We have a shot at supplying a big pool equipment company with a cordless tracked robot that cleans private pools. They sell it under their own name, take 40,000 a year and reopen the price every autumn. It's a mid-priced product and piece cost matters a lot, so think early about where we can save later. One charge has to do the floor, walls and waterline of a 15 x 5 m pool, up to 3 m deep: 3 hours of running, with the motors rated at 70 W together. It must pick up leaves as well as fine dust and hold at least 3 L of dirt.

It lives in chlorinated or salt water and in the sun, and must be IP68 at that depth. Keep it within 480 x 420 x 260 mm and 9.5 kg dry, because people carry it and store it on a shelf. They'll pull it out by one handle while it's still full of water; count on 160 N, and let it drain fast. No finger may reach the pump's moving parts, even with the filter out.

They already buy a charger, 25.2 V and 3 A with a 5.5 x 2.5 mm barrel plug, and we have to use it; a full charge within 5 hours is fine. They also want one power button, status lamps, Wi-Fi and some way to notice a wall ahead. Their service shops must be able to change the battery, tracks, brushes and filters with hand tools.

## Design

**What the pool asks for**

The floor is 75 m² and the walls at most 40 m x 3 m = 120 m². At 3 m the water presses with 29 kPa. On a wall the robot must press itself on; when lifted, it hangs from its handle at 160 N. All heights below count from the tracks' underside.

**1. Two traction motors turn everything that touches the pool**

Separate brush motors would need more sealed shafts. Instead, a 12-tooth pinion drives a 46-tooth ring gear inside each front wheel, and the track carries the motion to the rear wheel. Each wheel's ring gear also turns the 12-tooth gear of the brush half beside it. The brushes are split in the middle, so that each half follows its own track when the robot steers.

- The brushes turn 3.83 times as fast as the wheels. Their fins, 76 mm across the tips, reach 4 mm below the tracks and bend; the tips run at over twice the travel speed.
- A wheel moves the track 357 mm per turn. At 135/3.83 = 35 rpm that is 12.6 m/min.
- The motor's 0.8 N m gives 0.8 x 3.83 x 0.9 = 2.76 N m at the wheel, or about 49 N per track. Grip under water is only a few newtons, so the tracks slip long before the motors stall. A smaller gear motor is the first saving to try once leaves and grit have been tested.
- Wheels run on 14 mm stub axles with acetal bushes. On land a quarter of 160 N gives 40/(14.4 x 24.3) = 0.11 MPa; the stretched track's pull adds to this and is still to be worked out.

**2. The pump's jet presses the robot onto the wall**

A jet to the rear would push it along but not press it on. I send the water out of the top, from an upright propeller behind the nose.

- Blades of 32 mm pitch at 2,800 rpm in a 70 mm shroud with a 20 mm hub would move 317 L/min without slip. I count on three quarters, 235 L/min.
- The jet's force is 1000 x 0.0039²/0.0035 = 4.3 N, a little more where the louvres narrow the outlet. With the grille's own tilt they lean about 13 degrees to the rear, so about 1 N of it pushes the robot up the wall.
- At an estimated 5 kPa the water takes 20 W; at 60 % efficiency the shaft needs 0.11 N m, against the motor's 0.13 N m. The lip seals' friction comes on top; if it exceeds the 0.02 N m left, the blades need less pitch.
- Weight in water must then be tiny; I aim for 2 N. Two foam floats of 0.47 L under the deck lift 9 N, and steel ballast plates lie on the floor, so it also stays upright.
- Bending the brush fins takes about 4 N of the press on the wall; if the rest doesn't grip, they must be softer.

**3. One dry box instead of three sealed motors**

Separate pods would need their own housings and wet cables. One PC-ABS V0 box holds battery, boards and traction motors; the pump motor stands in a tower of its lid. Only three shafts pass the wall, each through two 8 x 19 x 7 lip seals.

- Water presses on the lid with 0.0294 x 236 x 141 = 980 N. Ribs tie the tower to the lid, and two walls beside the battery prop lid and floor against each other. The impeller has about 1.2 mm of tip gap for what movement remains.
- Eighteen screws squeeze a 3 mm cord by 0.7 mm.
- Each side frame has a spigot that enters the seals' bore, so that seals, outer bush and motor share one axis.

**4. The charger fixes the voltage, the 3 hours fix the cells**

25.2 V means six lithium cells in series. At the 3.8 A allowed for the motors' full running load, 3 hours take 11.4 Ah. Four rows of 2.6 Ah would last only 10.4/3.8 = 2.7 h, and three rows of 3.2 Ah only 9.6/3.8 = 2.5 h. So I pay more for four rows of 3.2 Ah: 24 cells, 12.8 Ah and 276 Wh. The motors share the 70 W as 15 + 15 + 40.

**5. Leaves and dust in two filters, nested**

One fine filter would clog with leaves. Water enters through a 150 mm wide mouth, passes a flap into the canister with its polyester mesh, then a polypropylene nonwoven on a frame around it. Both lift out together by a bail, under a lid hinged at the rear. The canister holds 3.5 L. A grid of 5.4 mm slots in the pump duct's mouth stays behind when the filter is out, and a ringed guard covers the outlet. Its gaps are 5.2 mm at most; a coarser one with openings of 8.4 mm would let a small child's finger through, and gain only about 5 % of free area.

**6. Lifted by the nose, drained at the tail**

The handle spans the nose, so the tail hangs lowest and two flap valves in the filter bay's rear floor open there. Four screws hold the handle to the shell. The pull acts 39 mm above the lower bosses' edge, which loads each upper screw with about 210 N. Webs on both sides of the screws carry this from a 3.1 mm bulkhead into the shell.

**7. Button, sensor and port stay outside the dry box**

The panel sits under the smoked deck behind a silicone keypad, an infrared ranging sensor looks out of the nose, and the charging socket lies behind a flap at the tail. Their three leads plug into sealed M12 connectors in the box lid, each coded differently so that they can't be swapped. The panel's and socket's ends are potted. The panel's lead has a spare loop, so the upper body can be lifted before it is unplugged.

**Making it at 40,000 a year**

- Housings are injection moulded, mostly with 2 to 3 mm walls and draft. Shell, handle, outlet grille and side covers are ASA for the sun; deck and lid are PC; chassis, middle frame, recess insert, sensor bezel and port panel are ABS.
- Side frames, covers, tracks, wheels and brush parts are the same left and right, which halves their tools.
- Pinions and brush gears are glass-filled PBT, which hardly swells in water; bushes and wheels, with their ring gears, are acetal; tracks are TPU loops moulded in one.
- Flaps and keypad are silicone. Battery strips and ballast are stamped; filter panels are die-cut and welded on.
- Brush axles and wet screws are stainless, for salt water.
- Motors, seals, cells, protection board, connectors, relief valve, sensor and socket are bought.

**Putting it together**

1. Fit flaps, scraper and ballast to the chassis.
2. Mount motors and seals in box and lid; weld and wrap the battery; fit the boards; close the box and test it for leaks.
3. Add impeller, duct and guard, and screw the box onto the chassis.
4. Add sensor, port and middle frame, and plug in their leads.
5. Fit brushes, side frames, gears and axles.
6. Build the upper body with deck, panel, handle and floats; plug it in and fix it with six screws from below.
7. Stretch the tracks with their wheels onto the stub axles; add caps and covers.
8. Add grille, filters and lid.

For service, the side covers snap off; one screw and a cap then free each wheel, and behind it lies the brush axle's screw. The battery lies under the upper body, middle frame, duct and box lid, all held by screws.

**Check against the brief**

- Size: met; about 432 x 380 x 235 mm, with tracks stretched and fins unbent, against 480 x 420 x 260 mm.
- Mass: met; 8.2 kg against 9.5 kg.
- Motor rating: met; 70 W.
- 3 hours: to be tested, with aged cells too. At full running load new cells last 12.8/3.8 = 3.4 h, less what the electronics take; once they hold less than 11.4 Ah, 89 % of that, they miss the 3 hours at this load. The buyer must say at what age these must still hold, and the cells be sized for it.
- Pool size and wall grip: to be tested. The mouth sweeps 12.6 x 0.15 x 180 = 340 m² against 195 m², which leaves room for overlap.
- Waterline: to be tested. Weight grows as the robot surfaces, and grip is the limit; how far it may rise is to be calculated.
- Charging: 12.8/3 = 4.3 h, plus the slow end; to be confirmed within 5 h.
- Dirt held: met; 3.5 L against 3 L.
- Picking up leaves and fine dust: to be tested.
- IP68 at 3 m: to be tested.
- Chlorine, salt and sun: to be tested; the outer ABS parts weather faster than ASA, and chlorine attacks acetal. What fails must become ASA or PBT.
- 160 N lift: to be tested on the whole path from handle to chassis. Draining time too.
- Fingers: met for a 12 mm test finger, as the widest opening to the pump is the grid's 5.4 mm; to be tested for small children's fingers.
- Charger plug, button, lamps, Wi-Fi: met, though radio works only near the surface.
- Wall sensing: to be tested, since water absorbs infrared; if it sees too little, ultrasound must replace it.
- Hand tools: met, though a battery change is long and needs a new leak test, whose device is still to be chosen.
- Cost: not costed; due before we quote.

Weak spots still open: the tracks have no tensioner and rely on 5 mm of stretch, which TPU partly loses, so they need one if aged tracks skip; and the fine filter's foot is only a close fit, so some water, an estimated 5 %, passes it until it gets a sealing lip.

One I don't accept without a safeguard: the lip seals wear, and water can then reach the lithium cells. When the leak probe in the box gets wet, the controller locks out charging and motors and flashes a warning on the lamps. The lock stays when the probe dries, until a shop resets it, and the probe is read before every start and charge. Wet cells can still catch fire, so the manual must tell owners to keep the robot outdoors until a shop has opened it. The hazard remains until the pack's wrap, now open at the rear, is made watertight and the protection board outside it is potted. Before release, a wear test must set when the shops change the seals.

design.py (build123d, millimetres) builds the pieces and their assembly, and ends with product, the parts list, where each made piece names the folder of its shop programs. Its other words: bodies: what moves as one, the first standing still; joins: how the copies of a body hold; joints: a tree, each at 0 in the pose drawn; after: joints that move first; holds_by: the pair that keeps a setting, or hand, or load; stops: copies that meet at the end of a range; couples: gears, screws, belts and cables; rolls: how it runs on the floor; cables: drawn only; order: each copy with the way it comes from, and how far; show: about six seconds of the product at work; comes_out: pulls right out; along: threaded on before the wire is fixed; limbs: a latch, tab or flap that bends as part of its piece; yearly: how many are made in a year; spec: the ratings, loads, sizes and flows of such a product; drives: what moves each axis. Part 1 of 4:

FILE: design.py
"""Cordless tracked pool cleaner. The nose points to -y; z is up."""
import math
from functools import cache

from build123d import *


CUT, KEEP = Mode.SUBTRACT, Mode.INTERSECT
SIDES = (1, -1)
FAR = 260  # beyond the whole robot
WALL = 2.5  # housings
SEAM = 0.3  # gap between two covers
DRAFT = 1

# Screws for plastics: clearance hole, pilot hole and boss
BIG, SMALL = 3.5, 2.9
CLEAR = {BIG: 3.9, SMALL: 3.3}
PILOT = {BIG: 2.8, SMALL: 2.3}
BOSS = {BIG: 7.4, SMALL: 6.2}

# Axes
WHEEL_Y, WHEEL_Z = 155, 60
MODULE, RING_TEETH, PINION_TEETH = 2, 46, 12
MESH = MODULE * (RING_TEETH - PINION_TEETH) / 2
RATIO = RING_TEETH / PINION_TEETH
BRUSH_ANGLE, MOTOR_ANGLE = 50, 18  # below and above the wheel's axis
BRUSH_Y = WHEEL_Y + MESH * math.cos(math.radians(BRUSH_ANGLE))
BRUSH_Z = WHEEL_Z - MESH * math.sin(math.radians(BRUSH_ANGLE))
MOTOR_Y = -WHEEL_Y + MESH * math.cos(math.radians(MOTOR_ANGLE))
MOTOR_Z = WHEEL_Z + MESH * math.sin(math.radians(MOTOR_ANGLE))
PUMP_Y = -32
HINGE_Y, HINGE_Z, HINGE_PIN, KNUCKLE_BORE = 172, 203.6, 3, 3.3

# Skin: half outlines (x, y, z) from the tail's middle to the nose's, one for each crease
FOOT_Z, CHIN_Z, SKIRT_Z, CAP_Z = 70, 105, 131, 250
SKIRT = [(0, 200.5), (60, 200.3), (112, 198.5), (137, 191.5), (148, 176), (160, 133), (172, 72), (177, 8), (174, -50), (165, -105), (160, -135)]
SKIRT_NOSE = [(153, -164), (135, -185), (99, -195), (50, -197.5), (0, -198)]
SKIRT_FASCIA = [(155, -165), (138, -187), (101, -199), (50, -203), (0, -204)]
CHIN_NOSE = [(154, -167), (139, -191), (101, -204), (50, -206.5), (0, -207)]
WAIST = [(0, 182, 179), (55, 181.5, 179), (98, 179, 180), (121, 174, 183), (131, 160, 186), (142, 125, 182), (157, 72, 171), (167, 8, 162), (167, -50, 158), (161, -105, 157), (157, -135, 157)]
WAIST_NOSE = [(150, -160, 158), (127, -176, 163), (93, -184, 169), (48, -186, 170), (0, -186.5, 170)]
WAIST_FASCIA = [(152, -162, 158), (130, -182, 163), (97, -195, 170), (50, -199.5, 171), (0, -200.5, 171)]
SHOULDER = [(0, 178, 204), (52, 177.5, 204), (94, 175.5, 204), (115, 171, 204), (124, 158, 204), (131, 123, 205), (139, 72, 207), (146, 8, 207), (150, -50, 205), (151, -98, 197),
            (147, -117, 194), (136, -138, 191), (118, -165, 188), (95, -185, 187), (50, -192, 187), (0, -193, 187)]
RIDGE = [(0, 168, 215), (48, 167.5, 214), (84, 166, 213), (99, 163, 213), (104, 153, 214), (107, 121, 217), (112, 72, 221), (117, 8, 222), (118, -50, 221), (115, -96, 215),
         (112, -116, 211), (107, -135, 207), (98, -157, 202), (84, -174, 197), (46, -180, 197), (0, -181, 197)]
FLARE = [0.36] * 5 + [0.33, 0.3, 0.27, 0.27, 0.33, 0.42] + [0.5] * 5  # half way down from the waist, the wall has flared by this share
CROWN = [(215, 208.5), (170, 214), (130, 218.3), (80, 222.5), (20, 225.7), (-30, 226.2), (-80, 222), (-114, 215.7), (-145, 208), (-180, 197.5), (-215, 185)]  # (y, z) along the middle
CROWN_R = 1700
SEAM_LINE = [(215, 199), (170, 200), (100, 202), (20, 203.5), (-45, 201), (-82, 196.5), (-108, 190.5), (-131, 179.5), (-154, 161.5)]  # (y, z) of the shell's upper edge
BULKHEAD_Y = SEAM_LINE[-1][0]
LID_Y = 19
DECK_EDGE = [(104, -143), (165, -97.5)]  # (x, y) of the seam between deck and fascia
ARCH = [(91, 162), (146, 120), (156, 131)]  # (x, z) of the fascia's lower edge
GRIP = [(0, -182), (45, -181), (76, -178.5), (89, -172), (97, -159), (105, -141), (113, -122)]  # (x, y) of the hand hole
SCOOP_X, SCOOP_Z, SCOOP_LEAN = 53, 109, 0.56
SCOOP_STEPS = [(-225, 109), (-199, 110), (-196, 116), (-187, 118), (-184, 121), (-162, 123), (-139, 162), (-127, 201), (-122, 209), (-106, 219), (-100, 240)]  # (y, z)
BUMPER_R, BUMPER_CREASE_Z, BUMPER_CREASE = 58.5, 81, 0.9
CHASSIS_X, CHASSIS_TOP, CHASSIS_LOW = 151, 114.5, 5
TRACK_ROOM = 67  # radius that the skirt leaves round the tracks


# ---------------------------------------------------------------- features

def lean(height, angle=DRAFT):
    return abs(height) * math.tan(math.radians(angle))


def polar(r, angle):
    return r * math.cos(math.radians(angle)), r * math.sin(math.radians(angle))


def both(points):
    """Each (x, ...) and its mirror image."""
    return [(s * p[0], *p[1:]) for p in points for s in SIDES]


def whole(half):
    """A symmetric outline from its right half."""
    return [*half, *((-p[0], *p[1:]) for p in half[::-1] if p[0])]


def outline(*runs, r=0):
    """A flat face: corners as tuples, smooth runs as lists (three points give an arc); r rounds all corners."""
    edges, last = [], None
    first = Vector(runs[0][0] if isinstance(runs[0], list) else runs[0])
    for run in (*runs, tuple(first)):
        points = [Vector(p) for p in run] if isinstance(run, list) else [Vector(run)]
        if last is not None and (points[0] - last).length > 1e-6:
            edges.append(Edge.make_line(last, points[0]))
        if len(points) > 1:
            edges.append(Edge.make_three_point_arc(*points) if len(points) == 3 else Edge.make_spline(points))
        last = points[-1]
    face = Face(Wire(edges))
    return face.fillet_2d(r, face.vertices()) if r else face


def rect(x0, x1, y0, y1, r=0):
    return outline((x0, y0), (x1, y0), (x1, y1), (x0, y1), r=r)


def disc(d, at=(0, 0)):
    return Face(Wire.make_circle(d / 2, Plane((*at, 0))))


def oval(length, r, at=(0, 0)):
    """A slot along the first axis, length between its centres."""
    (u, v), h = at, length / 2
    return outline([(u + h, v - r), (u + h + r, v), (u + h, v + r)], [(u - h, v + r), (u - h - r, v), (u - h, v - r)])


def station(axis, at):
    """The sketch plane across an axis; its coordinates are (y, z), (x, z) or (x, y)."""
    return {"x": Plane.YZ.offset(at), "y": Plane.XZ.offset(-at), "z": Plane.XY.offset(at)}[axis]


def along(axis, face, start=-FAR, end=FAR):
    return Solid.extrude(station(axis, start) * face, Vector(*((end - start) * (axis == a) for a in "xyz")))


def blend(axis, *sections, ruled=True):
    """A loft through (place, face) sections."""
    return Solid.make_loft([(station(axis, at) * face).outer_wire() for at, face in sections], ruled)


def block(x0, x1, y0, y1, z0, z1):
    return along("z", rect(x0, x1, y0, y1), z0, z1)


def tapered(x0, x1, y0, y1, start, end, r=0, draft=DRAFT, axis="z"):
    """A rounded block that narrows from start to end (widens, with a negative draft)."""
    d = lean(end - start, draft)
    return blend(axis, (start, rect(x0, x1, y0, y1, r)), (end, rect(x0 + d, x1 - d, y0 + d, y1 - d, r and r - d)))


def pin(at, d, start, end, draft=0, axis="z"):
    """A cylinder of diameter d at start, which narrows toward end by its draft."""
    plane = station(axis, start)
    way = Vector(*(math.copysign(1, end - start) * (axis == a) for a in "xyz"))
    plane = Plane(plane.from_local_coords(at), z_dir=way)
    length = abs(end - start)
    return Solid.make_cone(d / 2, d / 2 - lean(length, draft), length, plane) if draft else Solid.make_cylinder(d / 2, length, plane)


def boss(at, size, face, root, axis="z"):
    """A screw boss, from the face that the screw enters to its root."""
    return pin(at, BOSS[size], face, root, -0.6, axis)


def pilot(at, size, face, bottom, axis="z"):
    """The cored hole of a boss, with its lead-in."""
    way = math.copysign(0.5, bottom - face)
    return pin(at, PILOT[size] + 0.1, face, bottom, 0.5, axis) + pin(at, PILOT[size] + 1, face, face + way, 45, axis)


def turned(*profile):
    """A solid of revolution about z, from (r, z) corners and runs."""
    return Solid.revolve(Plane.XZ * outline(*profile), 360, Axis.Z)


def shifted(points, t):
    """An open polyline moved by t to its left."""
    ways = [(Vector(b) - Vector(a)).normalized() for a, b in zip(points, points[1:])]
    left = [Vector(-w.Y, w.X) for w in ways]
    return [tuple(Vector(p) + (a + b) * (t / (1 + a.dot(b))))[:2] for p, a, b in zip(points, left[:1] + left, left + left[-1:])]


def height(line, y):
    """z of a (y, z) line at y."""
    return next(z0 + (z1 - z0) * (y - y0) / (y1 - y0) for (y0, z0), (y1, z1) in zip(line, line[1:]) if y1 <= y <= y0)


# ---------------------------------------------------------------- skin

def creases(nose):
    """The skin's outlines from foot to cap; nose: with the grey trim in front instead of the fascia."""
    skirt = [Vector(x, y, SKIRT_Z) for x, y in SKIRT + (SKIRT_NOSE if nose else SKIRT_FASCIA)]
    waist = [Vector(p) for p in WAIST + (WAIST_NOSE if nose else WAIST_FASCIA)]
    wider = lambda p, z: Vector(p.X * (1 + (p.Z - z) / 5000), p.Y * (1 + (p.Z - z) / 5000), z)
    chin = [wider(p, CHIN_Z) for p in skirt[:len(SKIRT)]] + [Vector(x, y, CHIN_Z) for x, y in CHIN_NOSE]
    hollow = [Vector(w.X + (s.X - w.X) * f, w.Y + (s.Y - w.Y) * f, (w.Z + s.Z) / 2) for s, w, f in zip(skirt, waist, FLARE)]
    shoulder = [Vector(p) for p in SHOULDER]
    eave = [s + (Vector(r) - s) * 1.35 for s, r in zip(shoulder, RIDGE)]
    return [[wider(p, FOOT_Z) for p in chin], chin, skirt, hollow, waist, shoulder, eave, [wider(p, CAP_Z) for p in eave]]


@cache
def walls(t, nose=False):
    """The body inside the walls and the roof's chamfer, t under the surface."""
    rings = creases(nose)
    steps = [0.0]
    for a, b in zip(rings[4], rings[4][1:]):
        steps.append(steps[-1] + (b - a).length)
    wires = []
    for k, ring in enumerate(rings):
        points = []
        for i, p in enumerate(ring):
            run = Vector(1 if i == 0 else -1, 0, 0) if p.X == 0 else (ring[i + 1] - p).normalized() + (p - ring[i - 1]).normalized()
            rises = [rings[j + 1][i] - rings[j][i] for j in (max(k - 1, 0), min(k, len(rings) - 3))]
            a, b = (run.cross(rise).normalized() for rise in rises)
            inward = (a + b) * (t / (1 + a.dot(b)))
            points.append(p + (Vector(inward.X, inward.Y, 0) if k in (0, len(rings) - 1) else inward))
        size = (ring[1] - ring[0]).length / steps[1], (ring[-1] - ring[-2]).length / (steps[-1] - steps[-2])
        half = Edge.make_spline(points, [Vector(size[0], 0, 0), Vector(-size[1], 0, 0)], parameters=steps, scale=False)
        wires.append(half)
    bands = [(0, 1), (1, 2), (2, 3, 4), (4, 5), (5, 6), (6, 7)]
    right = [Shell.make_loft([Wire([wires[k]]) for k in band]).face() for band in bands]
    ends = [Face(Wire([w, w.mirror(Plane.YZ)])) for w in (wires[0], wires[-1])]
    return Solid(Shell([*right, *(f.mirror(Plane.YZ) for f in right), *ends])).fix()


@cache
def sky(t):
    """All that lies above the crowned roof, lowered by t."""
    x, drop = 170, 170 ** 2 / (2 * CROWN_R)
    return blend("y", *((y, outline([(-x, z - t - drop), (0, z - t), (x, z - t - drop)], (x, FAR), (-x, FAR))) for y, z in CROWN), ruled=False)


@cache
def hood(t):
    """The upper body, t under its surface."""
    return walls(t) - sky(t)


def over_seam(t, start=-FAR, end=FAR):
    """All that lies above the shell's upper edge (lowered by t), behind the bulkhead."""
    line = shifted(SEAM_LINE, t)
    return along("x", outline(line, (line[-1][0], FAR), (line[0][0], FAR)), start, end)


def arch_face(t, up=True):
    """What lies above (or below) the fascia's lower edge, raised by t, seen from the front."""
    line = shifted([(0, ARCH[0][1]), *ARCH, (200, ARCH[-1][1])], t)
    return outline(*whole([*line[1:], (200, FAR if up else 0)]))


def bumper_face(t):
    """The chassis from the side, t under its surface: two round ends with a crease in front."""
    r = BUMPER_R - t
    rise = math.degrees(math.asin((BUMPER_CREASE_Z - WHEEL_Z) / BUMPER_R))
    front = lambda angle, more=0: (-WHEEL_Y - polar(r + more, angle)[0], WHEEL_Z + polar(r + more, angle)[1])
    crease = front(rise, BUMPER_CREASE)
    return outline([(WHEEL_Y, WHEEL_Z - r), (WHEEL_Y + r, WHEEL_Z), (WHEEL_Y, WHEEL_Z + r)], [front(90), front(45, -0.6), crease], [crease, front(-10, -0.6), front(-90)])


def scoop(t):
    """The hand recess, grown by t."""
    x, z = SCOOP_X + t * 0.6, SCOOP_Z - 1 - t
    front = outline((-x, z), (x, z), (x + (FAR - z) * SCOOP_LEAN, FAR), (-x - (FAR - z) * SCOOP_LEAN, FAR))
    front = front.fillet_2d(10 + t, front.vertices().sort_by(Axis.Y)[:2])
    steps = shifted(SCOOP_STEPS, -t)
    side = outline(*steps, (steps[0][0], steps[-1][1]))
    corners = [v for v in side.vertices() if steps[0][0] + 1 < v.X < steps[-1][0] - 1]
    roll = [v for v in corners if v.Y > 190]
    side = side.fillet_2d(12 - t, roll)
    return along("y", front, -FAR, 0) & along("x", side)


def hand_hole(t):
    """The hand hole seen from above, narrowed by t."""
    half = shifted(GRIP, t)
    return along("z", outline(whole([*half[:0:-1], (0, half[0][1])])), 0, FAR)


def deck_plan(t, deck=True):
    """What lies behind (or ahead of) the seam between deck and fascia, moved back by t."""
    line = shifted([(0, DECK_EDGE[0][1]), *DECK_EDGE, (200, DECK_EDGE[1][1])], t)
    return along("z", outline(*whole([*line[1:], (200, LID_Y - SEAM if deck else -FAR)])), 0, FAR)


# ---------------------------------------------------------------- upper shell and its covers

TOWERS, REAR_POSTS = both([(140.5, 20), (140.5, -90)]), both([(144, 146)])
TOWER_D, TOWER_BORE, TOWER_FLOOR, POST_TOP = 11, 7, 134, 147
FRAME_FOOT = CHASSIS_TOP + WALL
BAY = (-122, 122, 20.8, 144)  # opening for the canister
WELL_X, WELL_Y = 110, 12  # opening under the deck
DECK_SCREWS = both([(124, 2), (127, -60)])
FASCIA_SCREWS = both([(127.5, 154.5), (127.5, 144.5)])  # (x, z); a driver has a lane 14 wide between towers and float posts
TIES, TIE_T = [(114, 126), (141, 116)], 1.8  # (x, lower edge) of the webs on both sides of that lane, which carry the handle
BULKHEAD_T = 3.1  # between those webs
TIE_KNEE, TIE_END = -146, (-108, 190)  # y from which the webs' edge rises, and (y, z) where it runs out under the shell's ledge
FLOAT_POSTS, FLOAT_POST_D, FLOAT_POST_Z, FLOAT_Z, FLOAT_TOP = both([(115.5, -14), (115.5, -72)]), 9, 148, 131, 189.5
LUG_X, LUG_R, LUG_PLAY = (56, 69.6), 4, 0.4
LID_OPEN, KNUCKLE_R = 100, 3.4
HINGE_SWEEP, HINGE_ROOM = 7.6, 5.5
HEEL_X, HEEL_L, STOP_Y, STOP_WALL = (73, 87), 16, 162.5, 2.3  # the open lid's heels bear under two stops
STOP_Z = HINGE_Z + KNUCKLE_R
TAIL_FIELD = [(83, 180.6), (103, 186.5, 152)]  # upper and lower corner
PORT_Z, PORT_TOP, PORT_FOOT_X, PORT_TOP_X = 96.5, 127, 57.5, 42
BEZEL_Z, BEZEL_KNEE, BEZEL_TOP, BEZEL_X = 77.5, 84, 99, (21, 24, 19)  # half widths at foot, knee and top
OUTLET_D, COLLAR_Z, GRILLE_D, GRILLE_Z, GRILLE_TILT = 79, 212, 86, 224, 2.4
BUTTON_Y, BUTTON_D, PANEL_Y, PANEL_X, PANEL_Z = -99, 18, (-114, -84), 60, 209.5
BUTTON_STROKE, BUTTON_RIM = 1.4, 1.2  # a rim keeps the button under the deck
BUTTON_Z, NUB_D, NUB_TOP = PANEL_Z + BUTTON_STROKE, 5, 216.2  # the button stands on the keypad's nub, its stroke clear of the sheet
PANEL_SCREWS_X, PANEL_EAR = (18, 54), 5  # four screws along each long side keep the keypad squeezed
PANEL_SCREWS = both([(x, y) for x in PANEL_SCREWS_X for y in (PANEL_Y[0] - PANEL_EAR, PANEL_Y[1] + PANEL_EAR)])
LIGHT_ARC, LIGHT_SPAN = (14.6, 16.6), 120  # radii and angle of the lamps' groove behind the button
INSERT_TOP, INSERT_SCREWS = 162, both([(50, -129)])
LINER_SCREWS, LINER_SEAT = both([(45, 178)]), -179  # (x, z)
BAR_RIBS = (170.5, 185.2)
BEVEL_Y, BEVEL_RISE, FASCIA_TIP = (-207, -189), 12, 121.3


def deck_seat(y):
    return round(height(SEAM_LINE, y) + 0.8, 1)


def post_foot(y):
    return FRAME_FOOT if y > 0 else CHASSIS_TOP


def port_face(t):
    """The port panel from behind, t inside its edge."""
    low = PORT_Z + min(t, 3)
    slope = (PORT_FOOT_X - PORT_TOP_X) / (PORT_TOP - PORT_Z)
    face = outline(*whole([(PORT_FOOT_X - 1.1 * t - slope * (low - PORT_Z), low), (PORT_TOP_X - 0.6 * t, PORT_TOP - t)]))
    return face.fillet_2d(10 - t, face.vertices().sort_by(Axis.Y)[-2:])


def bezel_face(t):
    """The sensor bezel from the front, t inside its edge."""
    corners = [(0, BEZEL_Z), *zip(BEZEL_X, (BEZEL_Z, BEZEL_KNEE, BEZEL_TOP)), (0, BEZEL_TOP)]
    return outline(*whole(shifted(corners, t)[1:-1]), r=3.6 - t * 0.8)


def under_shell(t):
    """What the shell's lower edge leaves free: chassis, tracks, port panel and bezel, grown by t."""
    chassis = along("x", bumper_face(-t)) & block(-FAR, FAR, -FAR, FAR, 0, CHASSIS_TOP + t)
    tracks = [along("x", oval(2 * WHEEL_Y - 24, TRACK_ROOM + t, (0, WHEEL_Z)), s * (CHASSIS_X + SEAM - t), s * FAR) for s in SIDES]
    notch = outline(*whole([(BEZEL_X[1] + 2 + t, BEZEL_Z), (BEZEL_X[2] + t, BEZEL_TOP + t)]))
    notch = notch.fillet_2d(3, notch.vertices().sort_by(Axis.Y)[-2:])
    below_port = block(-PORT_FOOT_X, PORT_FOOT_X, 185, FAR, FOOT_Z, PORT_Z + 1)
    return chassis + tracks + along("y", port_face(-t), 185, FAR) + below_port + along("y", notch, -FAR, -195)


def bulkhead_y(z):
    return BULKHEAD_Y + (z - ARCH[1][1]) * lean(1, 0.6)


def ahead_of_bulkhead(t):
    """The room of the fascia: above its lower edge and ahead of the bulkhead, t into that wall."""
    side = outline((-FAR, 100), (bulkhead_y(100) + t, 100), (bulkhead_y(FAR) + t, FAR), (-FAR, FAR))
    return along("y", arch_face(-SEAM)) & along("x", side)


def shell_body(t):
    """The shell as a solid, t under its surface; the nose is open toward the fascia."""
    return walls(t, True) - over_seam(t) - ahead_of_bulkhead(t)


def hinge_lug(x0, x1, r, low, high):
    """A lug round the hinge pin, between two heights."""
    foot = [(HINGE_Y - r - lean(HINGE_Z - low, 2), low), (HINGE_Y + r + lean(HINGE_Z - low, 2), low)]
    ends = along("y", outline((x0, low), (x1, low), (x1 - lean(high - low), high + 1), (x0 + lean(high - low), high + 1)))
    return along("x", outline(*foot, [(HINGE_Y + r, HINGE_Z), (HINGE_Y, HINGE_Z + r), (HINGE_Y - r, HINGE_Z)])) & ends


def recess_notch():
    return scoop(WALL + SEAM) & block(-FAR, FAR, -FAR, -170, 0, FAR)


def hinge_trough(t):
    """The room in which the lid's rear edge swings, grown by t."""
    return pin((HINGE_Y, HINGE_Z), 2 * (HINGE_SWEEP + t), -125 - t, 125 + t, axis="x") & block(-FAR, FAR, HINGE_Y - HINGE_ROOM - t, FAR, 0, FAR)


def heel_room(s, t, start, end):
    """The slot in which a heel swings, grown by t, between two heights."""
    x0, x1 = sorted(s * x for x in HEEL_X)
    side = 0.4 + t + lean(STOP_Z - start) * (t == 0)
    return tapered(x0 - side, x1 + side, HINGE_Y - HEEL_L - 0.6 - side, HINGE_Y + 2.8 + side, start, end)


def shell_cores(t=0):
    """The pins that hollow towers and float posts from above, grown by t."""
    return [*(pin(p, TOWER_BORE + 2 * t, TOWER_FLOOR - t, 215, -0.55) for p in TOWERS), *(pin(p, FLOAT_POST_D - 4 + 2 * t, FLOAT_POST_Z - t, 215, -0.55) for p in FLOAT_POSTS)]


def make_upper_shell():
    with BuildPart() as shell:
        add(shell_body(0))
        add(shell_body(WALL), mode=CUT)
        add(under_shell(SEAM), mode=CUT)
        # A shallow field under the tail's crease
        (top_x, top_y), (low_x, low_y, low_z) = TAIL_FIELD
        field = along("z", outline([(top_x, top_y), (0, WAIST[0][1] + 0.3), (-top_x, top_y)], (-low_x, low_y), (-low_x, FAR), (low_x, FAR), (low_x, low_y)), low_z, FAR)
        add(field - walls(0.6, True), mode=CUT)
        # Openings for the canister, the pump and the hand recess
        add(along("z", rect(*BAY, 14), 192, FAR), mode=CUT)
        add(block(-WELL_X, WELL_X, BULKHEAD_Y - 1, WELL_Y, 135, FAR), mode=CUT)
        add(recess_notch(), mode=CUT)
        # Towers and posts that stand on the chassis
        inside = walls(WALL / 2, True) - over_seam(WALL / 2)
        for x, low in both(TIES):  # from the nose through the bulkhead to the ledge
            tie = along("x", outline((-200, low), (TIE_KNEE, low), TIE_END, (-200, TIE_END[1]))) - ahead_of_bulkhead(WALL / 2)
            add(tie & tapered(x - TIE_T / 2, x + TIE_T / 2, -FAR, 0, low, TIE_END[1], draft=-0.55) & inside)
        pad = (ahead_of_bulkhead(BULKHEAD_T) - ahead_of_bulkhead(WALL / 2)) & inside
        add([pad & block(*sorted(s * x for x, _ in TIES), -FAR, 0, 0, FAR) for s in SIDES])
        for p in TOWERS:
            add((pin(p, TOWER_D, TOWER_FLOOR - WALL, 215, -0.55) + boss(p, BIG, post_foot(p[1]), TOWER_FLOOR - 1)) & inside)
        for p in REAR_POSTS:
            add(boss(p, BIG, FRAME_FOOT, 190) & inside)
        add([pin(p, FLOAT_POST_D, FLOAT_POST_Z - WALL, 215, -0.55) & inside for p in FLOAT_POSTS])
        add(shell_cores(), mode=CUT)
        add([pilot(p, BIG, post_foot(p[1]), TOWER_FLOOR - WALL) for p in TOWERS] + [pilot(p, BIG, FRAME_FOOT, POST_TOP) & walls(WALL - 0.5, True) for p in REAR_POSTS], mode=CUT)
        # Level seats for the deck's bosses, holes for the fascia's screws
        add([pin(p, 10, deck_seat(p[1]) - 4, deck_seat(p[1])) for p in DECK_SCREWS])
        add([pin(p, CLEAR[BIG], 185, 215) for p in DECK_SCREWS], mode=CUT)
        add([pin(p, CLEAR[BIG], BULKHEAD_Y - 1, BULKHEAD_Y + 4, axis="y") for p in FASCIA_SCREWS], mode=CUT)
        # Hinge: a trough in which the lid's edge swings, two roofed slots for its heels, two cored lugs
        floor = HINGE_Z - HINGE_SWEEP - 1.8
        add(hinge_trough(1.8) & inside)
        for s in SIDES:
            add(heel_room(s, STOP_WALL + 0.2, HINGE_Z - 4, HINGE_Z - HEEL_L) & walls(WALL / 2, True) - block(-FAR, FAR, HINGE_Y - 2, FAR, HINGE_Z - 6, FAR))
            add(heel_room(s, STOP_WALL + 0.2, HINGE_Z - 4, STOP_Z + STOP_WALL) & block(-FAR, FAR, 0, STOP_Y, 0, FAR))
        add([hinge_trough(0), *(heel_room(s, 0, HINGE_Z - HEEL_L - 1, STOP_Z) for s in SIDES)], mode=CUT)
        for s in SIDES:
            x0, x1 = sorted((s * LUG_X[0], s * LUG_X[1]))
            add(hinge_lug(x0, x1, LUG_R, floor + 1.6, HINGE_Z + LUG_R))
            add(tapered(x0 + 2, x1 - 2, HINGE_Y - 2, HINGE_Y + 2, floor - 0.5, HINGE_Z - 3.6), mode=CUT)
        add(pin((HINGE_Y, HINGE_Z), HINGE_PIN - 0.05, -80, 80, axis="x"), mode=CUT)
    return shell.part


def deck_body(t):
    return hood(t) - scoop(t)


def grille_place():
    return Pos(0, PUMP_Y, GRILLE_Z) * Rot(GRILLE_TILT, 0, 0)


def button_place():
    return Pos(0, BUTTON_Y, 218.6) * Rot(10.5, 0, 0)


def make_top_deck():
    with BuildPart() as deck:
        add(deck_body(0))
        add(deck_body(WALL), mode=CUT)
        add(deck_plan(SEAM / 2), mode=KEEP)
        add(over_seam(-SEAM) + block(-118, 118, -150, 0, INSERT_TOP, FAR), mode=KEEP)
        inside = deck_body(WALL / 2)
        # Outlet: collar, seat for the grille, two notches to prise it out
        add(pin((0, PUMP_Y), OUTLET_D + 5, COLLAR_Z, 230, -DRAFT) & inside)
        add(grille_place() * pin((0, 0), GRILLE_D + 4, -2.5, 4) & inside)
        add(pin((0, PUMP_Y), OUTLET_D, COLLAR_Z - 1, 235, -0.6), mode=CUT)
        add(grille_place() * (pin((0, 0), GRILLE_D + 0.5, 0, 8, -4) + along("z", rect(-46, 46, -5, 5, 1.5), 0.9, 8)), mode=CUT)
        # Panel: a rib that seals on the keypad, the overlay's shallow field, the light arc, the button's dish
        add((tapered(-PANEL_X, PANEL_X, *PANEL_Y, PANEL_Z, 226, 5, -DRAFT) - tapered(2 - PANEL_X, PANEL_X - 2, PANEL_Y[0] + 2, PANEL_Y[1] - 2, PANEL_Z, 226, 3)) & inside)
        add(along("z", outline((-63, -81), (-61, -110), (61, -110), (63, -81), r=3), 200, FAR) & sky(0.3), mode=CUT)
        arcs = [[polar(r, 90 + k * LIGHT_SPAN / 2) for k in order] for r, order in zip(LIGHT_ARC, ((-1, 0, 1), (1, 0, -1)))]
        add(along("z", Pos(0, BUTTON_Y) * outline(*arcs), 200, FAR) & sky(0.9), mode=CUT)
        add(pin((0, BUTTON_Y), BUTTON_D + 4.6, BUTTON_Z + BUTTON_RIM + 0.2, 226, -DRAFT) & inside)
        add(pin((0, BUTTON_Y), BUTTON_D + 0.6, PANEL_Z, 226, -0.5), mode=CUT)
        add(button_place() * pin((0, 0), BUTTON_D + 1.6, -1.3, 1, -55), mode=CUT)
        # Bosses
        screws = [(p, BIG, deck_seat(p[1])) for p in DECK_SCREWS] + [(p, SMALL, PANEL_FLOOR + PANEL_PAD) for p in PANEL_SCREWS] + [(p, SMALL, INSERT_TOP) for p in INSERT_SCREWS]
        add([boss(p, size, z, 226) & inside for p, size, z in screws])
        add([pilot(p, size, z, z + 14) & deck_body(1.5).moved(Pos(0, 0, -0.1)) for p, size, z in screws], mode=CUT)
    return deck.part


def under_deck():
    return block(-FAR, FAR, -FAR, 0, 0, INSERT_TOP - 0.6) + block(-78, 78, -150, 0, 0, INSERT_TOP)


def make_recess_insert():
    plaque = outline(*whole([(51, -160.8), (70, -139), (70, -130)]))
    plaque = along("z", plaque.fillet_2d(6, plaque.vertices().sort_by(Axis.Y)[:2]), 0, FAR)
    with BuildPart() as insert:
        add(scoop(WALL))
        add(scoop(0) - (plaque - scoop(-1.2)), mode=CUT)
        add(walls(0.2, True), mode=KEEP)
        add(under_deck(), mode=KEEP)
        # Two lugs under the deck's bosses
        add([along("z", rect(x - 6, x + 6, -139, y + 5.5, 2), INSERT_TOP - WALL, INSERT_TOP) - scoop(WALL / 2) for x, y in INSERT_SCREWS])
        add([pin(p, CLEAR[SMALL], INSERT_TOP - 3, INSERT_TOP + 1) for p in INSERT_SCREWS], mode=CUT)
    return insert.part


def bevel(t):
    """The bevel under the handle bar, raised by t."""
    return blend("y", (BEVEL_Y[0] - 6 + t * 0.3, arch_face(BEVEL_RISE * 4 / 3 + t, False)), (BEVEL_Y[1] + t * 0.3, arch_face(t + 0.1, False)), (-181, arch_face(t - 0.1, False)))


def fascia_region(t):
    """Where the fascia lies, t inside its seams."""
    edge = shifted(SEAM_LINE, -t)
    side = outline(edge, (BULKHEAD_Y - t, SEAM_LINE[-1][1] - 1), (BULKHEAD_Y - t, 100), (-FAR, 100), (-FAR, FAR), (edge[0][0], FAR))
    return along("x", side) & along("y", arch_face(t - SEAM)) & deck_plan(-t / 2, False)


def make_handle_fascia():
    with BuildPart() as fascia:
        add(hood(0) - bevel(0.2))
        add(hood(WALL) - bevel(WALL), mode=CUT)
        add(fascia_region(SEAM), mode=KEEP)
        add(hand_hole(0) + block(-FAR, FAR, -FAR, 0, 0, FASCIA_TIP), mode=CUT)
        # Two ribs along the bar reach into the liner
        room = (hood(WALL / 2) - bevel(WALL / 2)) - liner_hole(WALL + 0.9)
        add([tapered(-FAR, FAR, z - 1.05, z + 1.05, -200, BULKHEAD_Y - 6, draft=0.55, axis="y") & room for z in BAR_RIBS])
        # Bosses toward the shell's bulkhead and the liner
        screws = [(p, BIG, bulkhead_y(p[1])) for p in FASCIA_SCREWS] + [(p, SMALL, LINER_SEAT) for p in LINER_SCREWS]
        add([boss(p, size, y, -205, "y") & hood(WALL / 2) for p, size, y in screws])
        add([pilot(p, size, y, y - 34, "y") & hood(WALL - 0.4) for p, size, y in screws], mode=CUT)
    return fascia.part


# The liner's inner face: height at the middle and at the ends, how far it bulges into the hole at the middle and at the ends
LINER_ROWS = [(156, 156, 1.5, 12), (169, 169, 7.5, 21), (181, 185, 8.5, 19), (192, 200, 3, 4), (215, 215, -8, -14)]
LINER_END = -144


def liner_hole(t):
    """The room for the hand behind the liner, grown by t."""
    share = [0, 0, 0.15, 0.5, 0.9, 1, 1]
    rings = []
    for z0, z1, middle, ends in LINER_ROWS:
        half = [(*shifted(GRIP, middle + (ends - middle) * f - t)[i], z0 + (z1 - z0) * f) for i, f in enumerate(share)]
        half[3:5] = [(x - 0.25 * ends * f, y - 0.3 * ends * f, z) for (x, y, z), f in zip(half[3:5], (0.5, 0.3))]
        points = [Vector(p) for p in whole([(0, *half[0][1:]), *half[1:]][::-1])]
        steps = [0, 20, 39, 53, 67, 98, 143]
        rings.append(Wire([Edge.make_spline(points, parameters=[*steps, *(286 - s for s in steps[-2::-1])]), Edge.make_line(points[-1], points[0])]))
    return Solid.make_loft(rings)


def liner_limits(t):
    """What lies ahead of the liner's ends and above its lower edge, t inside them."""
    low = INSERT_TOP + 0.3 + t
    return along("x", outline((LINER_END - t, low + (0 if t else 0.5)), (LINER_END - t, FAR), (-195, FAR), (-195, low - (0.5 if t else 0))))


def make_handle_liner():
    with BuildPart() as liner:
        add(hand_hole(SEAM) & liner_limits(0))
        add(hood(0.1), mode=KEEP)
        add(liner_hole(0), mode=CUT)
        add(liner_limits(WALL) - liner_hole(WALL), mode=CUT)
        # Two sunk screws
        add([pin(p, 10, LINER_SEAT, -165, -DRAFT, "y") - liner_hole(WALL / 2) for p in LINER_SCREWS])
        add([pin(p, 6.4, LINER_SEAT + 2, -160, -DRAFT, "y") + pin(p, CLEAR[SMALL], LINER_SEAT - 1, -160, axis="y") for p in LINER_SCREWS], mode=CUT)
    return liner.part


VENT = [(74, 92), (76, 116), (75, 133)]  # (x, y) of the opening in the lid
POCKET = [(0, 54), (49, 54), (76, 88), (79, 116), (78, 136.5), (0, 136.5)]
POCKET_Z, POCKET_WALL, POCKET_SCREWS, POCKET_SEAT = 203, 2, both([(57, 84)]), 209
LID_EDGE_RIBS, CATCH_RIBS = (19, 55, 82, 109), (5, 10.5)
VENT_FLAP, VENT_SLOTS_Y = (116, 20), (101, 109)
CATCH_X, CATCH_Y, CATCH_T, CATCH_GAP = 11.5, LID_Y + SEAM, 1.8, 3
CATCH_BARB, CATCH_FOOT, CATCH_Z, CATCH_TOP = 1.7, 205, 222.8, 227.2


def make_lid():
    with BuildPart() as lid:
        add(hood(0))
        add(hood(WALL), mode=CUT)
        add(over_seam(-0.4) & block(-FAR, FAR, LID_Y + SEAM, FAR, 0, FAR), mode=KEEP)
        inside = hood(WALL / 2)
        add(along("z", outline(*whole(VENT), r=2), 205, FAR), mode=CUT)
        # Hinge: knuckles outside the shell's lugs, ribs between them; each knuckle has a heel and two long ribs
        r, tip = KNUCKLE_R, HINGE_Z - HEEL_L
        knuckle = outline([(HINGE_Y - r, HINGE_Z), (HINGE_Y, HINGE_Z - r), (HINGE_Y + r, HINGE_Z)], (HINGE_Y + r + 0.2, 216), (HINGE_Y - r - 0.2, 216))
        heel = outline((HINGE_Y - r, HINGE_Z), (HINGE_Y - r + lean(HEEL_L, LID_OPEN - 90), tip), (HINGE_Y + 2, tip), (HINGE_Y + 2.8, HINGE_Z))
        rib = outline((HINGE_Y - 2, HINGE_Z), (150, HINGE_Z), (72, 222), (HINGE_Y - 2, 222))
        for s in SIDES:
            add(along("x", knuckle, s * (LUG_X[1] + LUG_PLAY), s * 118) & inside)
            add(along("x", heel) & tapered(*sorted(s * x for x in HEEL_X), 0, FAR, HINGE_Z, tip, draft=0.6))
            add([along("x", rib) & tapered(s * x - 0.7, s * x + 0.7, 0, FAR, HINGE_Z - 1, 223, draft=-0.6) & inside for x in (93, 101)])
            add(block(*sorted((s * (LUG_X[0] - LUG_PLAY), s * (LUG_X[1] + LUG_PLAY))), HINGE_Y - 5, FAR, 190, FAR), mode=CUT)
        add([tapered(x - 0.6, x + 0.6, 165, 180, 204, 216, draft=-DRAFT) & inside for x in (-41, -25, -8, 8, 25, 41)])
        add([tapered(x - 0.8, x + 0.8, 152, 180, 204, 218, draft=-DRAFT) & inside for x in (LUG_X[0] - 2.2, 2.2 - LUG_X[0])])
        # Short ribs behind the front edge
        add([tapered(x - 0.6, x + 0.6, LID_Y + 1, LID_Y + 6, 216, 226, draft=-DRAFT) & inside for x, in both([(x,) for x in LID_EDGE_RIBS])])
        add([pin((HINGE_Y, HINGE_Z), KNUCKLE_BORE, s * LUG_X[1], s * 130, axis="x") for s in SIDES], mode=CUT)
        # Catch: a U spring in a notch; its front leg hooks under the deck, and 7 N on its tab frees it
        front, back = CATCH_Y + CATCH_T, CATCH_Y + CATCH_T + CATCH_GAP
        add(block(-CATCH_X - 1.5, CATCH_X + 1.5, LID_Y, back + 0.1, 215, FAR), mode=CUT)
        barb = [(CATCH_Y, CATCH_Z - 4), (CATCH_Y - CATCH_BARB, CATCH_Z - 0.6), (CATCH_Y - CATCH_BARB, CATCH_Z), (CATCH_Y, CATCH_Z), (CATCH_Y + 0.1, CATCH_TOP), (front - 0.1, CATCH_TOP)]
        low, middle = CATCH_FOOT + 2.6, (front + back) / 2
        spring = outline(*barb, [(front + 0.15, low), (middle, low - 1.1), (back - 0.15, low)], (back + 0.1, 224.5), (back + CATCH_T + 0.1, 224.5),
                         [(back + CATCH_T - 0.15, low), (middle, CATCH_FOOT - 0.3), (CATCH_Y + 0.15, low)])
        sides = outline(*whole([(CATCH_X - 0.3, CATCH_FOOT - 1), (CATCH_X, CATCH_Z - 0.3), (CATCH_X - 0.1, CATCH_TOP)]))
        add(along("x", spring) & along("y", sides))
        add([tapered(x - 0.6, x + 0.6, back + 1, back + 6, CATCH_Z - 3.3, 226, draft=-DRAFT) & inside for x, in both([(x,) for x in CATCH_RIBS])])
        add([boss(p, SMALL, POCKET_SEAT, 226) & inside for p in POCKET_SCREWS])
        add([pilot(p, SMALL, POCKET_SEAT, 219.5) for p in POCKET_SCREWS], mode=CUT)
    return lid.part


def pocket_face(t):
    return outline(*whole(shifted(POCKET, t)[1:-1]), r=7 - t)


def flap_studs(length):
    return [k * (length / 2 - 8) for k in (-1, 0, 1)]


def make_vent_pocket():
    floor = POCKET_Z + POCKET_WALL
    with BuildPart() as pocket:
        add(blend("z", (POCKET_Z, pocket_face(0.8)), (226, pocket_face(0))))
        add(blend("z", (floor, pocket_face(POCKET_WALL + 0.8)), (227, pocket_face(POCKET_WALL))), mode=CUT)
        add(sky(WALL + SEAM), mode=CUT)
        # Ribs for the fingers, slots under the air flap
        add([tapered(x - 0.8, x + 0.8, 55.5 + max(0, abs(x) - 47) * 1.3, 91, floor, floor + 4) for x in range(-48, 49, 6)])
        with BuildSketch(Plane.XY.offset(POCKET_Z)):
            with Locations((0, sum(VENT_SLOTS_Y) / 2)), GridLocations(7, 0, 15, 1):
                Rectangle(4.6, VENT_SLOTS_Y[1] - VENT_SLOTS_Y[0])
            with Locations([(x, VENT_SLOTS_Y[1] + 5) for x in flap_studs(VENT_FLAP[0])]):
                Circle(STUD_D / 2)
        extrude(amount=POCKET_WALL, mode=CUT)
        add([pin(p, 10, POCKET_SEAT, floor - 1, -2) for p in POCKET_SCREWS])
        add([pin(p, 6.4, POCKET_SEAT - 2, POCKET_Z - 1, -2) + pin(p, CLEAR[SMALL], POCKET_Z, POCKET_SEAT + 1) for p in POCKET_SCREWS], mode=CUT)
    return pocket.part


GRILLE_BORE, GRILLE_HIGH, GRILLE_SKIRT, LOUVRES, LOUVRE_PITCH = 69, 5, -9, 6, 10.2
LOUVRE_T, LOUVRE_Z, LOUVRE_LEAN = 1.8, (-6, 2.5), 15  # they throw the jet rearward, so that it also pushes the robot up a wall
LOUVRE_RUN = lean(LOUVRE_Z[1] - LOUVRE_Z[0], LOUVRE_LEAN)
GRILLE_CATCH = COLLAR_Z - GRILLE_Z - 0.3


def louvre_places():
    """The front of each louvre's upper edge, along y."""
    return [(k - (LOUVRES - 1) / 2) * LOUVRE_PITCH for k in range(LOUVRES)]


def louvre_pocket(y):
    """The room over a louvre's leaning face, between the ring and the middle rib."""
    low, top = LOUVRE_Z[0], LOUVRE_Z[1] + 1
    wedge = along("x", outline((y - LOUVRE_RUN, low), (y + lean(1, LOUVRE_LEAN), top), (y - LOUVRE_RUN - lean(top - low), top)))
    return (wedge & pin((0, 0), GRILLE_BORE - 0.4, top, low, DRAFT)) - tapered(-0.8, 0.8, -FAR, FAR, low, top)


def make_outlet_grille():
    r, skirt = GRILLE_BORE / 2, OUTLET_D / 2 - 0.6
    with BuildPart() as grille:
        add(turned((GRILLE_D / 2, 0), (GRILLE_D / 2 - 0.2, 1.4), (skirt + 0.6, GRILLE_HIGH), (r + 2.4, GRILLE_HIGH), (r, 2.5), (r + 0.2, -1), (skirt - 2, -3), (skirt - 1.8, GRILLE_SKIRT), (skirt - 0.3, GRILLE_SKIRT), (skirt, 0)))
        inside = pin((0, 0), 2 * skirt - 2.4, -10, 10)
        # The middle rib and the leaning louvres, whose ends are filled under the ring
        low, top = LOUVRE_Z
        add(tapered(-0.8, 0.8, -r - 4, r + 4, top, low) & inside)
        for y in louvre_places():
            front = y - LOUVRE_RUN
            add(along("x", outline((front, low), (front + LOUVRE_T, low), (y + LOUVRE_T, top), (front - lean(top - low), top))) & inside)
            add(louvre_pocket(y), mode=CUT)
        # Two snap tabs, cut free from the skirt; their ramps let go when the grille is prised out
        tab = outline((skirt - 1.9, GRILLE_SKIRT + 1), (skirt - 1.8, GRILLE_CATCH - 3.2), (skirt, GRILLE_CATCH - 3.2), (skirt + 1.4, GRILLE_CATCH - 1.2), (skirt + 1.4, GRILLE_CATCH - 0.8),
                      (skirt - 0.3, GRILLE_CATCH + 0.9), (skirt - 0.4, GRILLE_SKIRT + 1))
        with PolarLocations(0, 2):
            add(along("y", tab, -2.6, 2.6))
            add([block(skirt - 2.6, skirt + 2, y - 0.6, y + 0.6, GRILLE_SKIRT - 1, -3.2) for y in (-3.2, 3.2)], mode=CUT)
    return grille.part


KEYPAD_T, PANEL_FLOOR, PANEL_BOARD_Z = 1.5, 195, 200.4
PANEL_RIM, PANEL_PAD = PANEL_Z - KEYPAD_T + 0.3, 3  # the rim squeezes the keypad by a fifth when the ears meet their bosses
PLATE_T, PLATE_HOLE, SPOUT_D, SPOUT_L, PANEL_RIB = 2, 10, 9, 7, 6
PLATE_Z = PANEL_Z - KEYPAD_T - PLATE_T
PANEL_BOARD, PANEL_BOARD_SCREWS, PANEL_LEAD = (110, 22), both([(50, 0)]), (34, 0)
PANEL_MID = sum(PANEL_Y) / 2
CABLE_D = 4.5


def make_power_button():
    with BuildPart() as button:
        add(pin((0, BUTTON_Y), BUTTON_D, BUTTON_Z, 225, 0.5))
        add(button_place() * block(-20, 20, -20, 20, 0.2, 20), mode=CUT)
        fillet(button.faces().sort_by(Axis.Z)[-1].edges(), 1.2)
        add(pin((0, BUTTON_Y), BUTTON_D + 2.4, BUTTON_Z, BUTTON_Z + BUTTON_RIM))
        hollow = pin((0, BUTTON_Y), BUTTON_D - 3.6, BUTTON_Z, 225, 1) - pin((0, BUTTON_Y), NUB_D + 2.6, BUTTON_Z, 225, -1)
        add(hollow & (button_place() * block(-20, 20, -20, 20, -20, -1.8)), mode=CUT)
        add(pin((0, BUTTON_Y), NUB_D - 0.1, BUTTON_Z, NUB_TOP, 1), mode=CUT)
    return button.part


def make_keypad():
    low = PANEL_Z - KEYPAD_T
    with BuildPart() as keypad:
        add(along("z", rect(-PANEL_X - 0.3, PANEL_X + 0.3, PANEL_Y[0] - 0.3, PANEL_Y[1] + 0.3, 5), low, PANEL_Z))
        add(pin((0, BUTTON_Y), NUB_D + 0.15, PANEL_Z, NUB_TOP, 1))
        add(pin((0, BUTTON_Y), 4, low, PANEL_BOARD_Z + 1.6 + 5.4, 3))  # the plunger ends 0.35 over the switch
    return keypad.part

def make_keypad_plate():
    """Carries the keypad against the water: at 3 m only 1.3 N reaches the plunger, which then sinks by 0.2."""
    with BuildPart() as plate:
        add(tapered(2.25 - PANEL_X, PANEL_X - 2.25, PANEL_Y[0] + 2.25, PANEL_Y[1] - 2.25, PLATE_Z, PLATE_Z + PLATE_T, 3))
        add(pin((0, BUTTON_Y), PLATE_HOLE, PLATE_Z, PLATE_Z + PLATE_T, -DRAFT), mode=CUT)
    return plate.part


def spout_bore(t):
    """The cup under the panel box, t inside its face."""
    return pin((PANEL_LEAD[0], PANEL_MID), SPOUT_D - 2 * t, PANEL_FLOOR, PANEL_FLOOR - SPOUT_L, -DRAFT)


def make_panel_potting():  # poured with the box upside down
    with BuildPart() as resin:
        add(spout_bore(0.02) - block(-FAR, FAR, -FAR, FAR, 0, PANEL_FLOOR - SPOUT_L + 0.5))
        add(pin((PANEL_LEAD[0], PANEL_MID), CABLE_D, 0, FAR), mode=CUT)
    return resin.part


def make_panel_box():
    lead = (PANEL_LEAD[0], PANEL_MID)
    posts = [(x, PANEL_MID + y) for x, y in PANEL_BOARD_SCREWS]
    front, back = PANEL_Y[0] - PANEL_EAR - 3.6, PANEL_Y[1] + PANEL_EAR + 3.6
    with BuildPart() as box:
        add(tapered(-PANEL_X, PANEL_X, *PANEL_Y, PANEL_RIM, PANEL_FLOOR, 5, -DRAFT))
        # Ears in pairs, each pair on two ribs across the floor
        for x, in both([(x,) for x in PANEL_SCREWS_X]):
            add(along("z", rect(x - 4.9, x + 4.9, front, back, 1), PANEL_FLOOR, PANEL_FLOOR + PANEL_PAD))
            add([tapered(x + u - 0.85, x + u + 0.85, front + 1, back - 1, PANEL_FLOOR, PANEL_FLOOR - PANEL_RIB) for u in (-4, 4)])
        add([tapered(t - PANEL_X, PANEL_X - t, PANEL_Y[0] + t, PANEL_Y[1] - t, PANEL_RIM, z, 5 - t) for t, z in ((2, PLATE_Z), (3.1, PANEL_FLOOR + 2))], mode=CUT)
        add([pin(p, CLEAR[SMALL], PANEL_FLOOR, PANEL_FLOOR + PANEL_PAD) for p in PANEL_SCREWS], mode=CUT)
        add([pin(p, BOSS[SMALL], PANEL_BOARD_Z, PANEL_FLOOR + 1, -0.6) + pin(p, BOSS[SMALL], PANEL_FLOOR + 1, PANEL_FLOOR - 5, 1) for p in posts])
        add([pilot(p, SMALL, PANEL_BOARD_Z, PANEL_FLOOR - 3.2) for p in posts], mode=CUT)
        # A cup in which the lead is potted; the lead plugs the hole in its floor
        add(pin(lead, SPOUT_D + 3.6, PANEL_FLOOR + 1, PANEL_FLOOR - SPOUT_L, 1))
        add(spout_bore(0) + pin(lead, CABLE_D, PANEL_FLOOR, PANEL_FLOOR + 3), mode=CUT)
    return box.part


def make_panel_board():
    with BuildPart() as board:
        with BuildSketch():
            RectangleRounded(*PANEL_BOARD, 2)
            with Locations(PANEL_BOARD_SCREWS):
                Circle(1.6, mode=CUT)
        extrude(amount=1.6)
    return board.part


# Floats and ballast leave about 2 N of weight in water, which jet and suction hold on a wall
FLOAT_SIZE, FLOAT_OUT, FLOAT_BULGE = (63, 113), 17.5, (16, 78)  # the bulge lies between the shell's towers
FLOAT_Y = (FLOAT_POSTS[0][1] + FLOAT_POSTS[2][1]) / 2
FLOAT_HOLES = [y - FLOAT_Y for _, y in FLOAT_POSTS[::2]]


def make_float():
    (w, l), (out, along_y) = FLOAT_SIZE, FLOAT_BULGE
    with BuildPart() as foam:
        add(tapered(FLOAT_OUT - w, FLOAT_OUT, -l / 2, l / 2, FLOAT_TOP - FLOAT_Z, 0, 6))
        add(tapered(0, FLOAT_OUT + out, -along_y / 2, along_y / 2, FLOAT_TOP - FLOAT_Z, 0, 6))
        add([pin((0, y), FLOAT_POST_D + 0.2, FLOAT_TOP - FLOAT_Z, -1, 0.55) for y in FLOAT_HOLES], mode=CUT)
    return foam.part


# ---------------------------------------------------------------- sensor and charging port

SHELF_Z, SHELF_X, PORT_SHELF_X = 91, 92, 62
BEZEL_Y, WINDOW_Z, WINDOW_SPAN, WINDOW_R = -209.5, 90, 8, 7.5
FUNNEL, FUNNEL_DEEP = [(9, 82), (12.5, 86.5), (10.5, 97)], 4.5  # (x, z) of the corners at which the bezel's facets meet the oval
SENSOR_END = -BRUSH_Y - 4.3
BEZEL_SCREWS, PORT_SCREWS = both([(30, -191)]), both([(30, 186)])
PORT_Y, PORT_FIELD, SOCKET_Z, SOCKET_Y = 202, 198.5, 110, 192.5
FLAP_X, FLAP_Z = 22.5, (PORT_Z + 0.2, 118)
FLAP_STUDS, FLAP_ROOT = both([(17, 99.2)]), 101.5  # the open flap hangs 1.3 under a plug 10 across
CUP_D, CUP_Y, SOCKET_LEAD_Y = 19.4, (SOCKET_Y - 2, 166.5), SOCKET_Y - 21  # the cup in which the socket is potted


def window_face(t):
    return oval(WINDOW_SPAN, WINDOW_R + t, (0, WINDOW_Z))


def foot(x, y0, y1, z, screw_y):
    """A foot that runs along y from y0, with a slot for its screw."""
    way = math.copysign(1, y1 - y0)
    slot = along("z", outline((x - 1.8, y1 + way), [(x - 1.65, screw_y), (x, screw_y - way * 1.65), (x + 1.65, screw_y)], (x + 1.8, y1 + way)), z - 1, z + 4)
    return tapered(x - 4.9, x + 4.9, z - 0.03, z + WALL + lean(screw_y - y0, 0.55), y0, y1, draft=0.55, axis="y") - slot


def bezel_funnel(t):
    """The faceted recess round the window, moved back by t."""
    return blend("y", (BEZEL_Y + t, bezel_face(1.3)), (BEZEL_Y + FUNNEL_DEEP + t, outline(*whole(FUNNEL), r=2)))


def make_sensor_bezel():
    back = BEZEL_Y + 10
    with BuildPart() as bezel:
        add(blend("y", (BEZEL_Y, bezel_face(0.2)), (back, bezel_face(0))))
        add(blend("y", (BEZEL_Y + 2, bezel_face(1.9)), (back, bezel_face(1.7))) - bezel_funnel(2), mode=CUT)
        add(bezel_funnel(0), mode=CUT)
        # The oval tube that carries window and sensor
        add(blend("y", (BEZEL_Y + 0.5, window_face(1)), (BEZEL_Y + 5.5, window_face(1.2)), (back, window_face(1.1))))
        add(blend("y", (BEZEL_Y, window_face(-0.08)), (BEZEL_Y + 3, window_face(-0.12)), (back, window_face(-0.02))), mode=CUT)
        # Flange and feet
        add([block(*sorted((s * 20.5, s * 35)), back - 2, back, SHELF_Z - 0.03, SHELF_Z + 5) for s in SIDES])
        add([foot(x, back, y + 5, SHELF_Z, y) for x, y in BEZEL_SCREWS])
    return bezel.part


def make_sensor_window():
    with BuildPart() as window:
        add(along("y", window_face(-0.2), BEZEL_Y, BEZEL_Y + WALL))
        chamfer(window.faces().sort_by(Axis.Y)[0].edges(), 0.5)
    return window.part


def make_range_sensor():  # its body is trapped between bezel and chassis
    with BuildPart() as sensor:
        add(blend("y", (BEZEL_Y + WALL, window_face(-0.12)), (BEZEL_Y + 10, window_face(0))))
        add(along("y", window_face(1), BEZEL_Y + 10, SENSOR_END))
    return sensor.part


def port_flap_face(t):
    face = rect(-FLAP_X - t, FLAP_X + t, FLAP_Z[0] - t, FLAP_Z[1] + t)
    return face.fillet_2d(5 + t, face.vertices().sort_by(Axis.Y)[-2:])


def cup_room(t):
    """The inside of the cup behind the socket, t inside its face."""
    return pin((0, SOCKET_Z), CUP_D - 2 * t, *CUP_Y, -0.7, "y")


def lead_hole(d, start, end):
    return pin((SOCKET_LEAD_Y, SOCKET_Z), d, start, end, axis="x")


def make_port_panel():
    socket = (0, SOCKET_Z)
    with BuildPart() as panel:
        add(blend("y", (PORT_Y, port_face(0.12)), (PORT_FIELD - 2, port_face(0))))
        add(blend("y", (PORT_Y, port_face(1)), (PORT_FIELD, port_face(6.5))), mode=CUT)
        # The flap's seat and the socket's well
        add(along("y", port_flap_face(2.8), PORT_FIELD - 4, PORT_FIELD - 1) - block(-FAR, FAR, 0, FAR, 0, PORT_Z))
        add(pin(socket, CUP_D + 4.2, PORT_FIELD - 1.5, CUP_Y[1], 0.7, "y"))
        add(blend("y", (PORT_FIELD - 2, port_flap_face(0.3)), (PORT_Y, port_flap_face(0.5))), mode=CUT)
        add(pin(socket, 15, PORT_FIELD - 2, SOCKET_Y, 1, "y") + pin(socket, 12.2, SOCKET_Y - 3, PORT_Y, axis="y"), mode=CUT)
        # The potting cup; the lead plugs the hole in its side
        add(cup_room(0) + lead_hole(CABLE_D, 0, CUP_D), mode=CUT)
        add([pin(p, STUD_D, PORT_FIELD - 5, PORT_Y, axis="y") for p in FLAP_STUDS], mode=CUT)
        add([foot(x, PORT_FIELD - 1, y - 5, PORT_Z, y) for x, y in PORT_SCREWS])
    return panel.part


def make_port_flap():
    back, face = PORT_FIELD - 2, PORT_FIELD + 0.2
    with BuildPart() as flap:
        add(along("y", port_flap_face(0), back, face))
        add(along("x", outline((face, FLAP_Z[0]), (PORT_Y - 1, FLAP_Z[0]), (PORT_Y - 1, FLAP_ROOT - 3), (face, FLAP_ROOT - 0.4)), -FLAP_X, FLAP_X))  # the strap on which it hinges
        add(along("y", oval(7, 3.2, (0, 113)), PORT_FIELD, PORT_FIELD + 2))  # the grip
        add(along("y", oval(7, 1.8, (0, 113)), PORT_FIELD + 0.6, PORT_FIELD + 3), mode=CUT)
        add(block(-FAR, FAR, back, back + 1, FLAP_ROOT - 0.4, FLAP_ROOT + 1), mode=CUT)  # a groove makes the hinge
        add(pin((0, SOCKET_Z), 7, back, SOCKET_Y + 0.9, 1, "y"))  # a nose that plugs the socket
        add([Pos(x, back, z) * Rot(-90, 0, 0) * stud(2) for x, z in FLAP_STUDS])
    return flap.part


# ---------------------------------------------------------------- chassis

TUB_X, FLOOR_Z = 136.5, 12
FLOOR_TOP = FLOOR_Z + WALL
ARCH_R, ARCH_Y = 40.5, 162  # brush arch and the wall above it
LIP_Z, TAIL_Y, TAIL_LIP_Z = 74, 205.5, 71
BAND_Y = 150
FRAME_X = 148
FRAME_SCREWS = both([(60, 30), (60, 92), (172, 82)])  # (y, z)
FRAME_PIN, FRAME_PIN_D, FRAME_HOLE = (84, WHEEL_Z), 6, 4.6  # a pin clocks each side frame about its motor; its screws float
PARTITION_Y, DUCT_X = 15, 68
MOUTH, MOUTH_Y, SPOUT_Z = (150, 20), 86, 30  # suction mouth
DRAINS, DRAIN_FLAP = both([(60, 124)]), (64, 24)  # at the lowest corner of the filter bay when the robot hangs from its handle
COWL_VENTS, COWL_VENT = both([*((x, 167.5) for x in (76, 92, 108, 124)), *((x, -167.5) for x in (106, 122))]), (12, 4.6)  # air leaves the brush cowls here
BAY_DRAINS = both([(127, -20), (127, -60), (127, -100)])  # the motor bay empties through these
SCRAPER_Y, SCRAPER_LONG = 100, 230
BOX_FEET, BOX_PILOT = both([(40, -112), (40, -10)]), (7, 5)  # pilots through the ballast plates into the motor box: diameter and height
STUD_D, FLAP_T = 3, 1.5
SEAL_D, SEAL_W, SEAL_BOSS, SHAFT_D = 19, 7, 23.6, 8  # lip seals 8 x 19 x 7
SEAL_END, SPIGOT_END = 140.5, 137  # the side frame's spigot enters the seals' bore, so that bush, seals and motor share one axis
JOURNAL_D = 14
BACKING_X, BACKING_T, BACKING_HIGH = range(-90, 91, 30), 1.2, 2  # ribs ahead of and behind the fine filter's foot keep it shut on the canister under suction
SPINE_TOP = 86  # a tall rib keeps the fine filter's middle bar and the partition apart


def tub_face(t, top=FAR):
    """Floor, arches and end walls from the side, t inside their underside."""
    r, wall = ARCH_R + t, ARCH_Y - t
    arc = [(BRUSH_Y - polar(r, a)[0], BRUSH_Z + polar(r, a)[1]) for a in (3, 30, math.degrees(math.acos((BRUSH_Y - wall) / r)))]
    low, high = (arc[0][0] - lean(arc[0][1] - FLOOR_Z), FLOOR_Z + t), (wall + lean(top - arc[2][1], 0.6), top)
    return outline(low, arc, high, (-high[0], top), [(-y, z) for y, z in arc[::-1]], (-low[0], low[1]))


def tub_room():
    """The inside of the tub."""
    x = TUB_X - WALL
    return along("x", tub_face(WALL)) & along("y", outline(*whole([(x - lean(CHASSIS_TOP, 0.6), 0), (x + lean(FAR - CHASSIS_TOP, 0.6), FAR)])))


def shelves(t):
    """The two hollows in the cowls for sensor and port, grown by t; the filter bay's rear wall stays whole."""
    return [tapered(-x - t, x + t, *ys, z - t, 130, draft=-2) for x, ys, z in ((SHELF_X, (-FAR, -140), SHELF_Z), (PORT_SHELF_X, (ARCH_Y + 1 - t, FAR), PORT_Z))]


def brush_room():
    """All that is open from below: under the floor, under the cowls and the two brush windows."""
    x = TUB_X - WALL
    slab = along("y", outline(*whole([(x + 0.3, -40), (x + 0.3 - lean(160, 0.55), 120)])))
    cowls = (along("x", bumper_face(WALL)) & block(-FAR, FAR, -FAR, TAIL_Y - WALL, 0, CHASSIS_TOP - WALL)) - shelves(WALL)
    front = along("y", rect(-FAR, FAR, -40, LIP_Z), -FAR, 0) + block(-FAR, FAR, 0, FAR, -40, TAIL_LIP_Z)
    corners = [along("y", outline((s * 140, LIP_Z + 1), (s * 124, LIP_Z + 1), [(s * 124, LIP_Z), (s * 130.5, LIP_Z - 2.7), (s * 133.3, LIP_Z - 9)], (s * 140, LIP_Z - 9)), -FAR, -200) - along("x", bumper_face(WALL)) for s in SIDES]
    return ((cowls + front) & slab) - along("x", tub_face(0)) - corners
